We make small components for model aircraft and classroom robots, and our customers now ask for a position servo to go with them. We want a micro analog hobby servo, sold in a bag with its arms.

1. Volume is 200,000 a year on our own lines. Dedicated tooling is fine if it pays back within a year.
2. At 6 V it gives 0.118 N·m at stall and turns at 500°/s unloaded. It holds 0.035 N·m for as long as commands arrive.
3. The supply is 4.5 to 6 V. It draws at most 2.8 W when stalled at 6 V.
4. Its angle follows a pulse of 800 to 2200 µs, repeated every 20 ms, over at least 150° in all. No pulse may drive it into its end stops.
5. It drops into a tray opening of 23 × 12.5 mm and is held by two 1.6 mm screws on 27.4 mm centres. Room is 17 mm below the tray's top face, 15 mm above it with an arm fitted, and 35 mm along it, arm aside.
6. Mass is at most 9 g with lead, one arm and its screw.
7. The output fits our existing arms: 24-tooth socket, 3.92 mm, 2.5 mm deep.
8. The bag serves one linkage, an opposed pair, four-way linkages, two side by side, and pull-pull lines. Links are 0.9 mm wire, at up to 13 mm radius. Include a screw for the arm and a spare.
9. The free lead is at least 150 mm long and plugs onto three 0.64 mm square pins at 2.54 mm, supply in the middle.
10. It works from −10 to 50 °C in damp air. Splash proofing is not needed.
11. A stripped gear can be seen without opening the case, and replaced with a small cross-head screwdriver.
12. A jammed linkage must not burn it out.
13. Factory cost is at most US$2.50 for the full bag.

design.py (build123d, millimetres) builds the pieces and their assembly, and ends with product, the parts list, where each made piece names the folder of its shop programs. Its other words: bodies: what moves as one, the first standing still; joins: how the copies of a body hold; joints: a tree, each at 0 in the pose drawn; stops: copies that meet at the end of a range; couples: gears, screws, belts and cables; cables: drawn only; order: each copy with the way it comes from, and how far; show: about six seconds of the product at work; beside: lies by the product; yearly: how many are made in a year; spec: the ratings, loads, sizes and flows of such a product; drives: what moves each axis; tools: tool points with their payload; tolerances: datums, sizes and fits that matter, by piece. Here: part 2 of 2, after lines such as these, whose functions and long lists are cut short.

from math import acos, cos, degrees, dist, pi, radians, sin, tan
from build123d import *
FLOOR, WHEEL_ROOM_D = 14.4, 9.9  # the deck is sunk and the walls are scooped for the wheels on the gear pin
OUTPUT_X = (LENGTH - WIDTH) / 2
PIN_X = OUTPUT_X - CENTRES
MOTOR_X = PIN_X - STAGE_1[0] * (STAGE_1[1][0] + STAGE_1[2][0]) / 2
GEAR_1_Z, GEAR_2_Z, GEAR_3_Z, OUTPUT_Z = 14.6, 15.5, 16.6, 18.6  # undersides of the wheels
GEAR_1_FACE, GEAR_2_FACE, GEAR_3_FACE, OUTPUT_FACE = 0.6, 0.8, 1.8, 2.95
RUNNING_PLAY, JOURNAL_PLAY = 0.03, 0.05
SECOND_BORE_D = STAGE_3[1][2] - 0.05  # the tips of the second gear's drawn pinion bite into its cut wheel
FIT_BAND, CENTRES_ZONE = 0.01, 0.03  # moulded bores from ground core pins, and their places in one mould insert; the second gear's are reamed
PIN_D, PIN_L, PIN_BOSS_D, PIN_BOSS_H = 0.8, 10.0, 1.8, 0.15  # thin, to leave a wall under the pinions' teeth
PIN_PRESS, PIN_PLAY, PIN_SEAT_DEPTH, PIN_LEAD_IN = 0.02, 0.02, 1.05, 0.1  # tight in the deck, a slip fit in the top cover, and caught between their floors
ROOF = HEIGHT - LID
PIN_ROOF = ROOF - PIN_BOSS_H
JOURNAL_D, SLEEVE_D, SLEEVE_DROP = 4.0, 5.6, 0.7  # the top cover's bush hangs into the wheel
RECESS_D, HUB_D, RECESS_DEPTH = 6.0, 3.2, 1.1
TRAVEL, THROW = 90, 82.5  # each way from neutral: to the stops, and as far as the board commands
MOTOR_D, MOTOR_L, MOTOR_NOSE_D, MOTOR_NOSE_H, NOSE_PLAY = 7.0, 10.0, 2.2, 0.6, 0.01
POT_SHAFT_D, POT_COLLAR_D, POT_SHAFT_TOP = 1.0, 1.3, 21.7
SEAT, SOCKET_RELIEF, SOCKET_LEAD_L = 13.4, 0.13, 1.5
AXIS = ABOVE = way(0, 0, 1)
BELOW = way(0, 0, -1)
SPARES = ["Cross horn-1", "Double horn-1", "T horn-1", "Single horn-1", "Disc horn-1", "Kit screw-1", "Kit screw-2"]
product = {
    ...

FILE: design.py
    "order": [
        {"put": ["Middle case-1"]},
        {"put": ["Gear pin-1"], "from": ABOVE, "travel": 6},
        {"group": "motor", "steps": [{"put": ["Motor-1", "Motor shaft-1"]}, {"put": ["Motor pinion-1"], "from": ABOVE, "travel": 4}]},
        {"put": ["@motor"], "from": BELOW, "travel": 14},
        {"put": ["Potentiometer-1", "Potentiometer shaft-1"], "from": BELOW, "travel": 18},
        {"put": ["Control board-1"], "from": BELOW, "travel": 5},
        {"put": ["Plug housing-1", "Plug contact-1", "Plug contact-2", "Plug contact-3"], "from": [0, 0, 1], "travel": 15},  # on the lead, which is soldered now
        {"put": ["Bottom cover-1"], "from": BELOW, "travel": 12},  # it backs the potentiometer while the output gear is pressed on
        {"put": ["First gear-1"], "from": ABOVE, "travel": 10},
        {"group": "second", "steps": [{"put": ["Second gear-1"]}, {"put": ["Second pinion-1"], "from": ABOVE, "travel": 4}]},
        {"put": ["@second"], "from": ABOVE, "travel": 10},
        {"put": ["Third gear-1"], "from": ABOVE, "travel": 10},
        {"put": ["Output gear-1"], "from": ABOVE, "travel": 10},
        {"put": ["Top cover-1"], "from": ABOVE, "travel": 14},  # over a film of plastic-safe PTFE grease on teeth and bushes
        {"put": ["Case screw-1", "Case screw-2"], "from": BELOW, "travel": 20},
        {"put": ["Label-1"], "from": [0, 0, 1], "travel": 5},
        {"put": SPARES, "from": [0, 0, 1], "travel": 10},
    ],
    "beside": SPARES,
    # The fits that set the gears' centres; the flats of the pin's seat in the deck are held as close
    "tolerances": {
        name: {"features": [{"at": [x, 0, z], "d": d, "size": [-FIT_BAND, FIT_BAND], "position": CENTRES_ZONE} for x, z, d in fits]} for name, *fits in (
            ("Middle case", (MOTOR_X, SEAT + MOTOR_NOSE_H, MOTOR_NOSE_D + NOSE_PLAY), (OUTPUT_X, FLOOR - 0.3, POT_COLLAR_D + RUNNING_PLAY)),
            ("Top cover", (PIN_X, PIN_ROOF + PIN_SEAT_DEPTH / 2, PIN_D + PIN_PLAY), (OUTPUT_X, ROOF, JOURNAL_D + JOURNAL_PLAY)),
            ("First gear", (0, GEAR_1_FACE, PIN_D + RUNNING_PLAY)),
            ("Second gear", (0, GEAR_2_FACE, SECOND_BORE_D)),
            ("Second pinion", (0, GEAR_2_FACE, POT_SHAFT_D + RUNNING_PLAY)),
            ("Third gear", (0, GEAR_3_FACE, PIN_D + RUNNING_PLAY)),
            ("Output gear", (0, RECESS_DEPTH, POT_SHAFT_D), (0, ROOF - OUTPUT_Z, JOURNAL_D)))
    },
    "show": [{"move": {"output": angle}, "seconds": seconds} for angle, seconds in ((THROW, 1), (-THROW, 2), (45, 1.4), (-45, 1), (0, 0.6))],
    "spec": {"grams": 8.4, "volts": 6, "watts": 2.8, "celsius": [-10, 50], "rpm": 52500,
             "loads": [{"joint": "output", "newton_metres": 0.118}]},
}
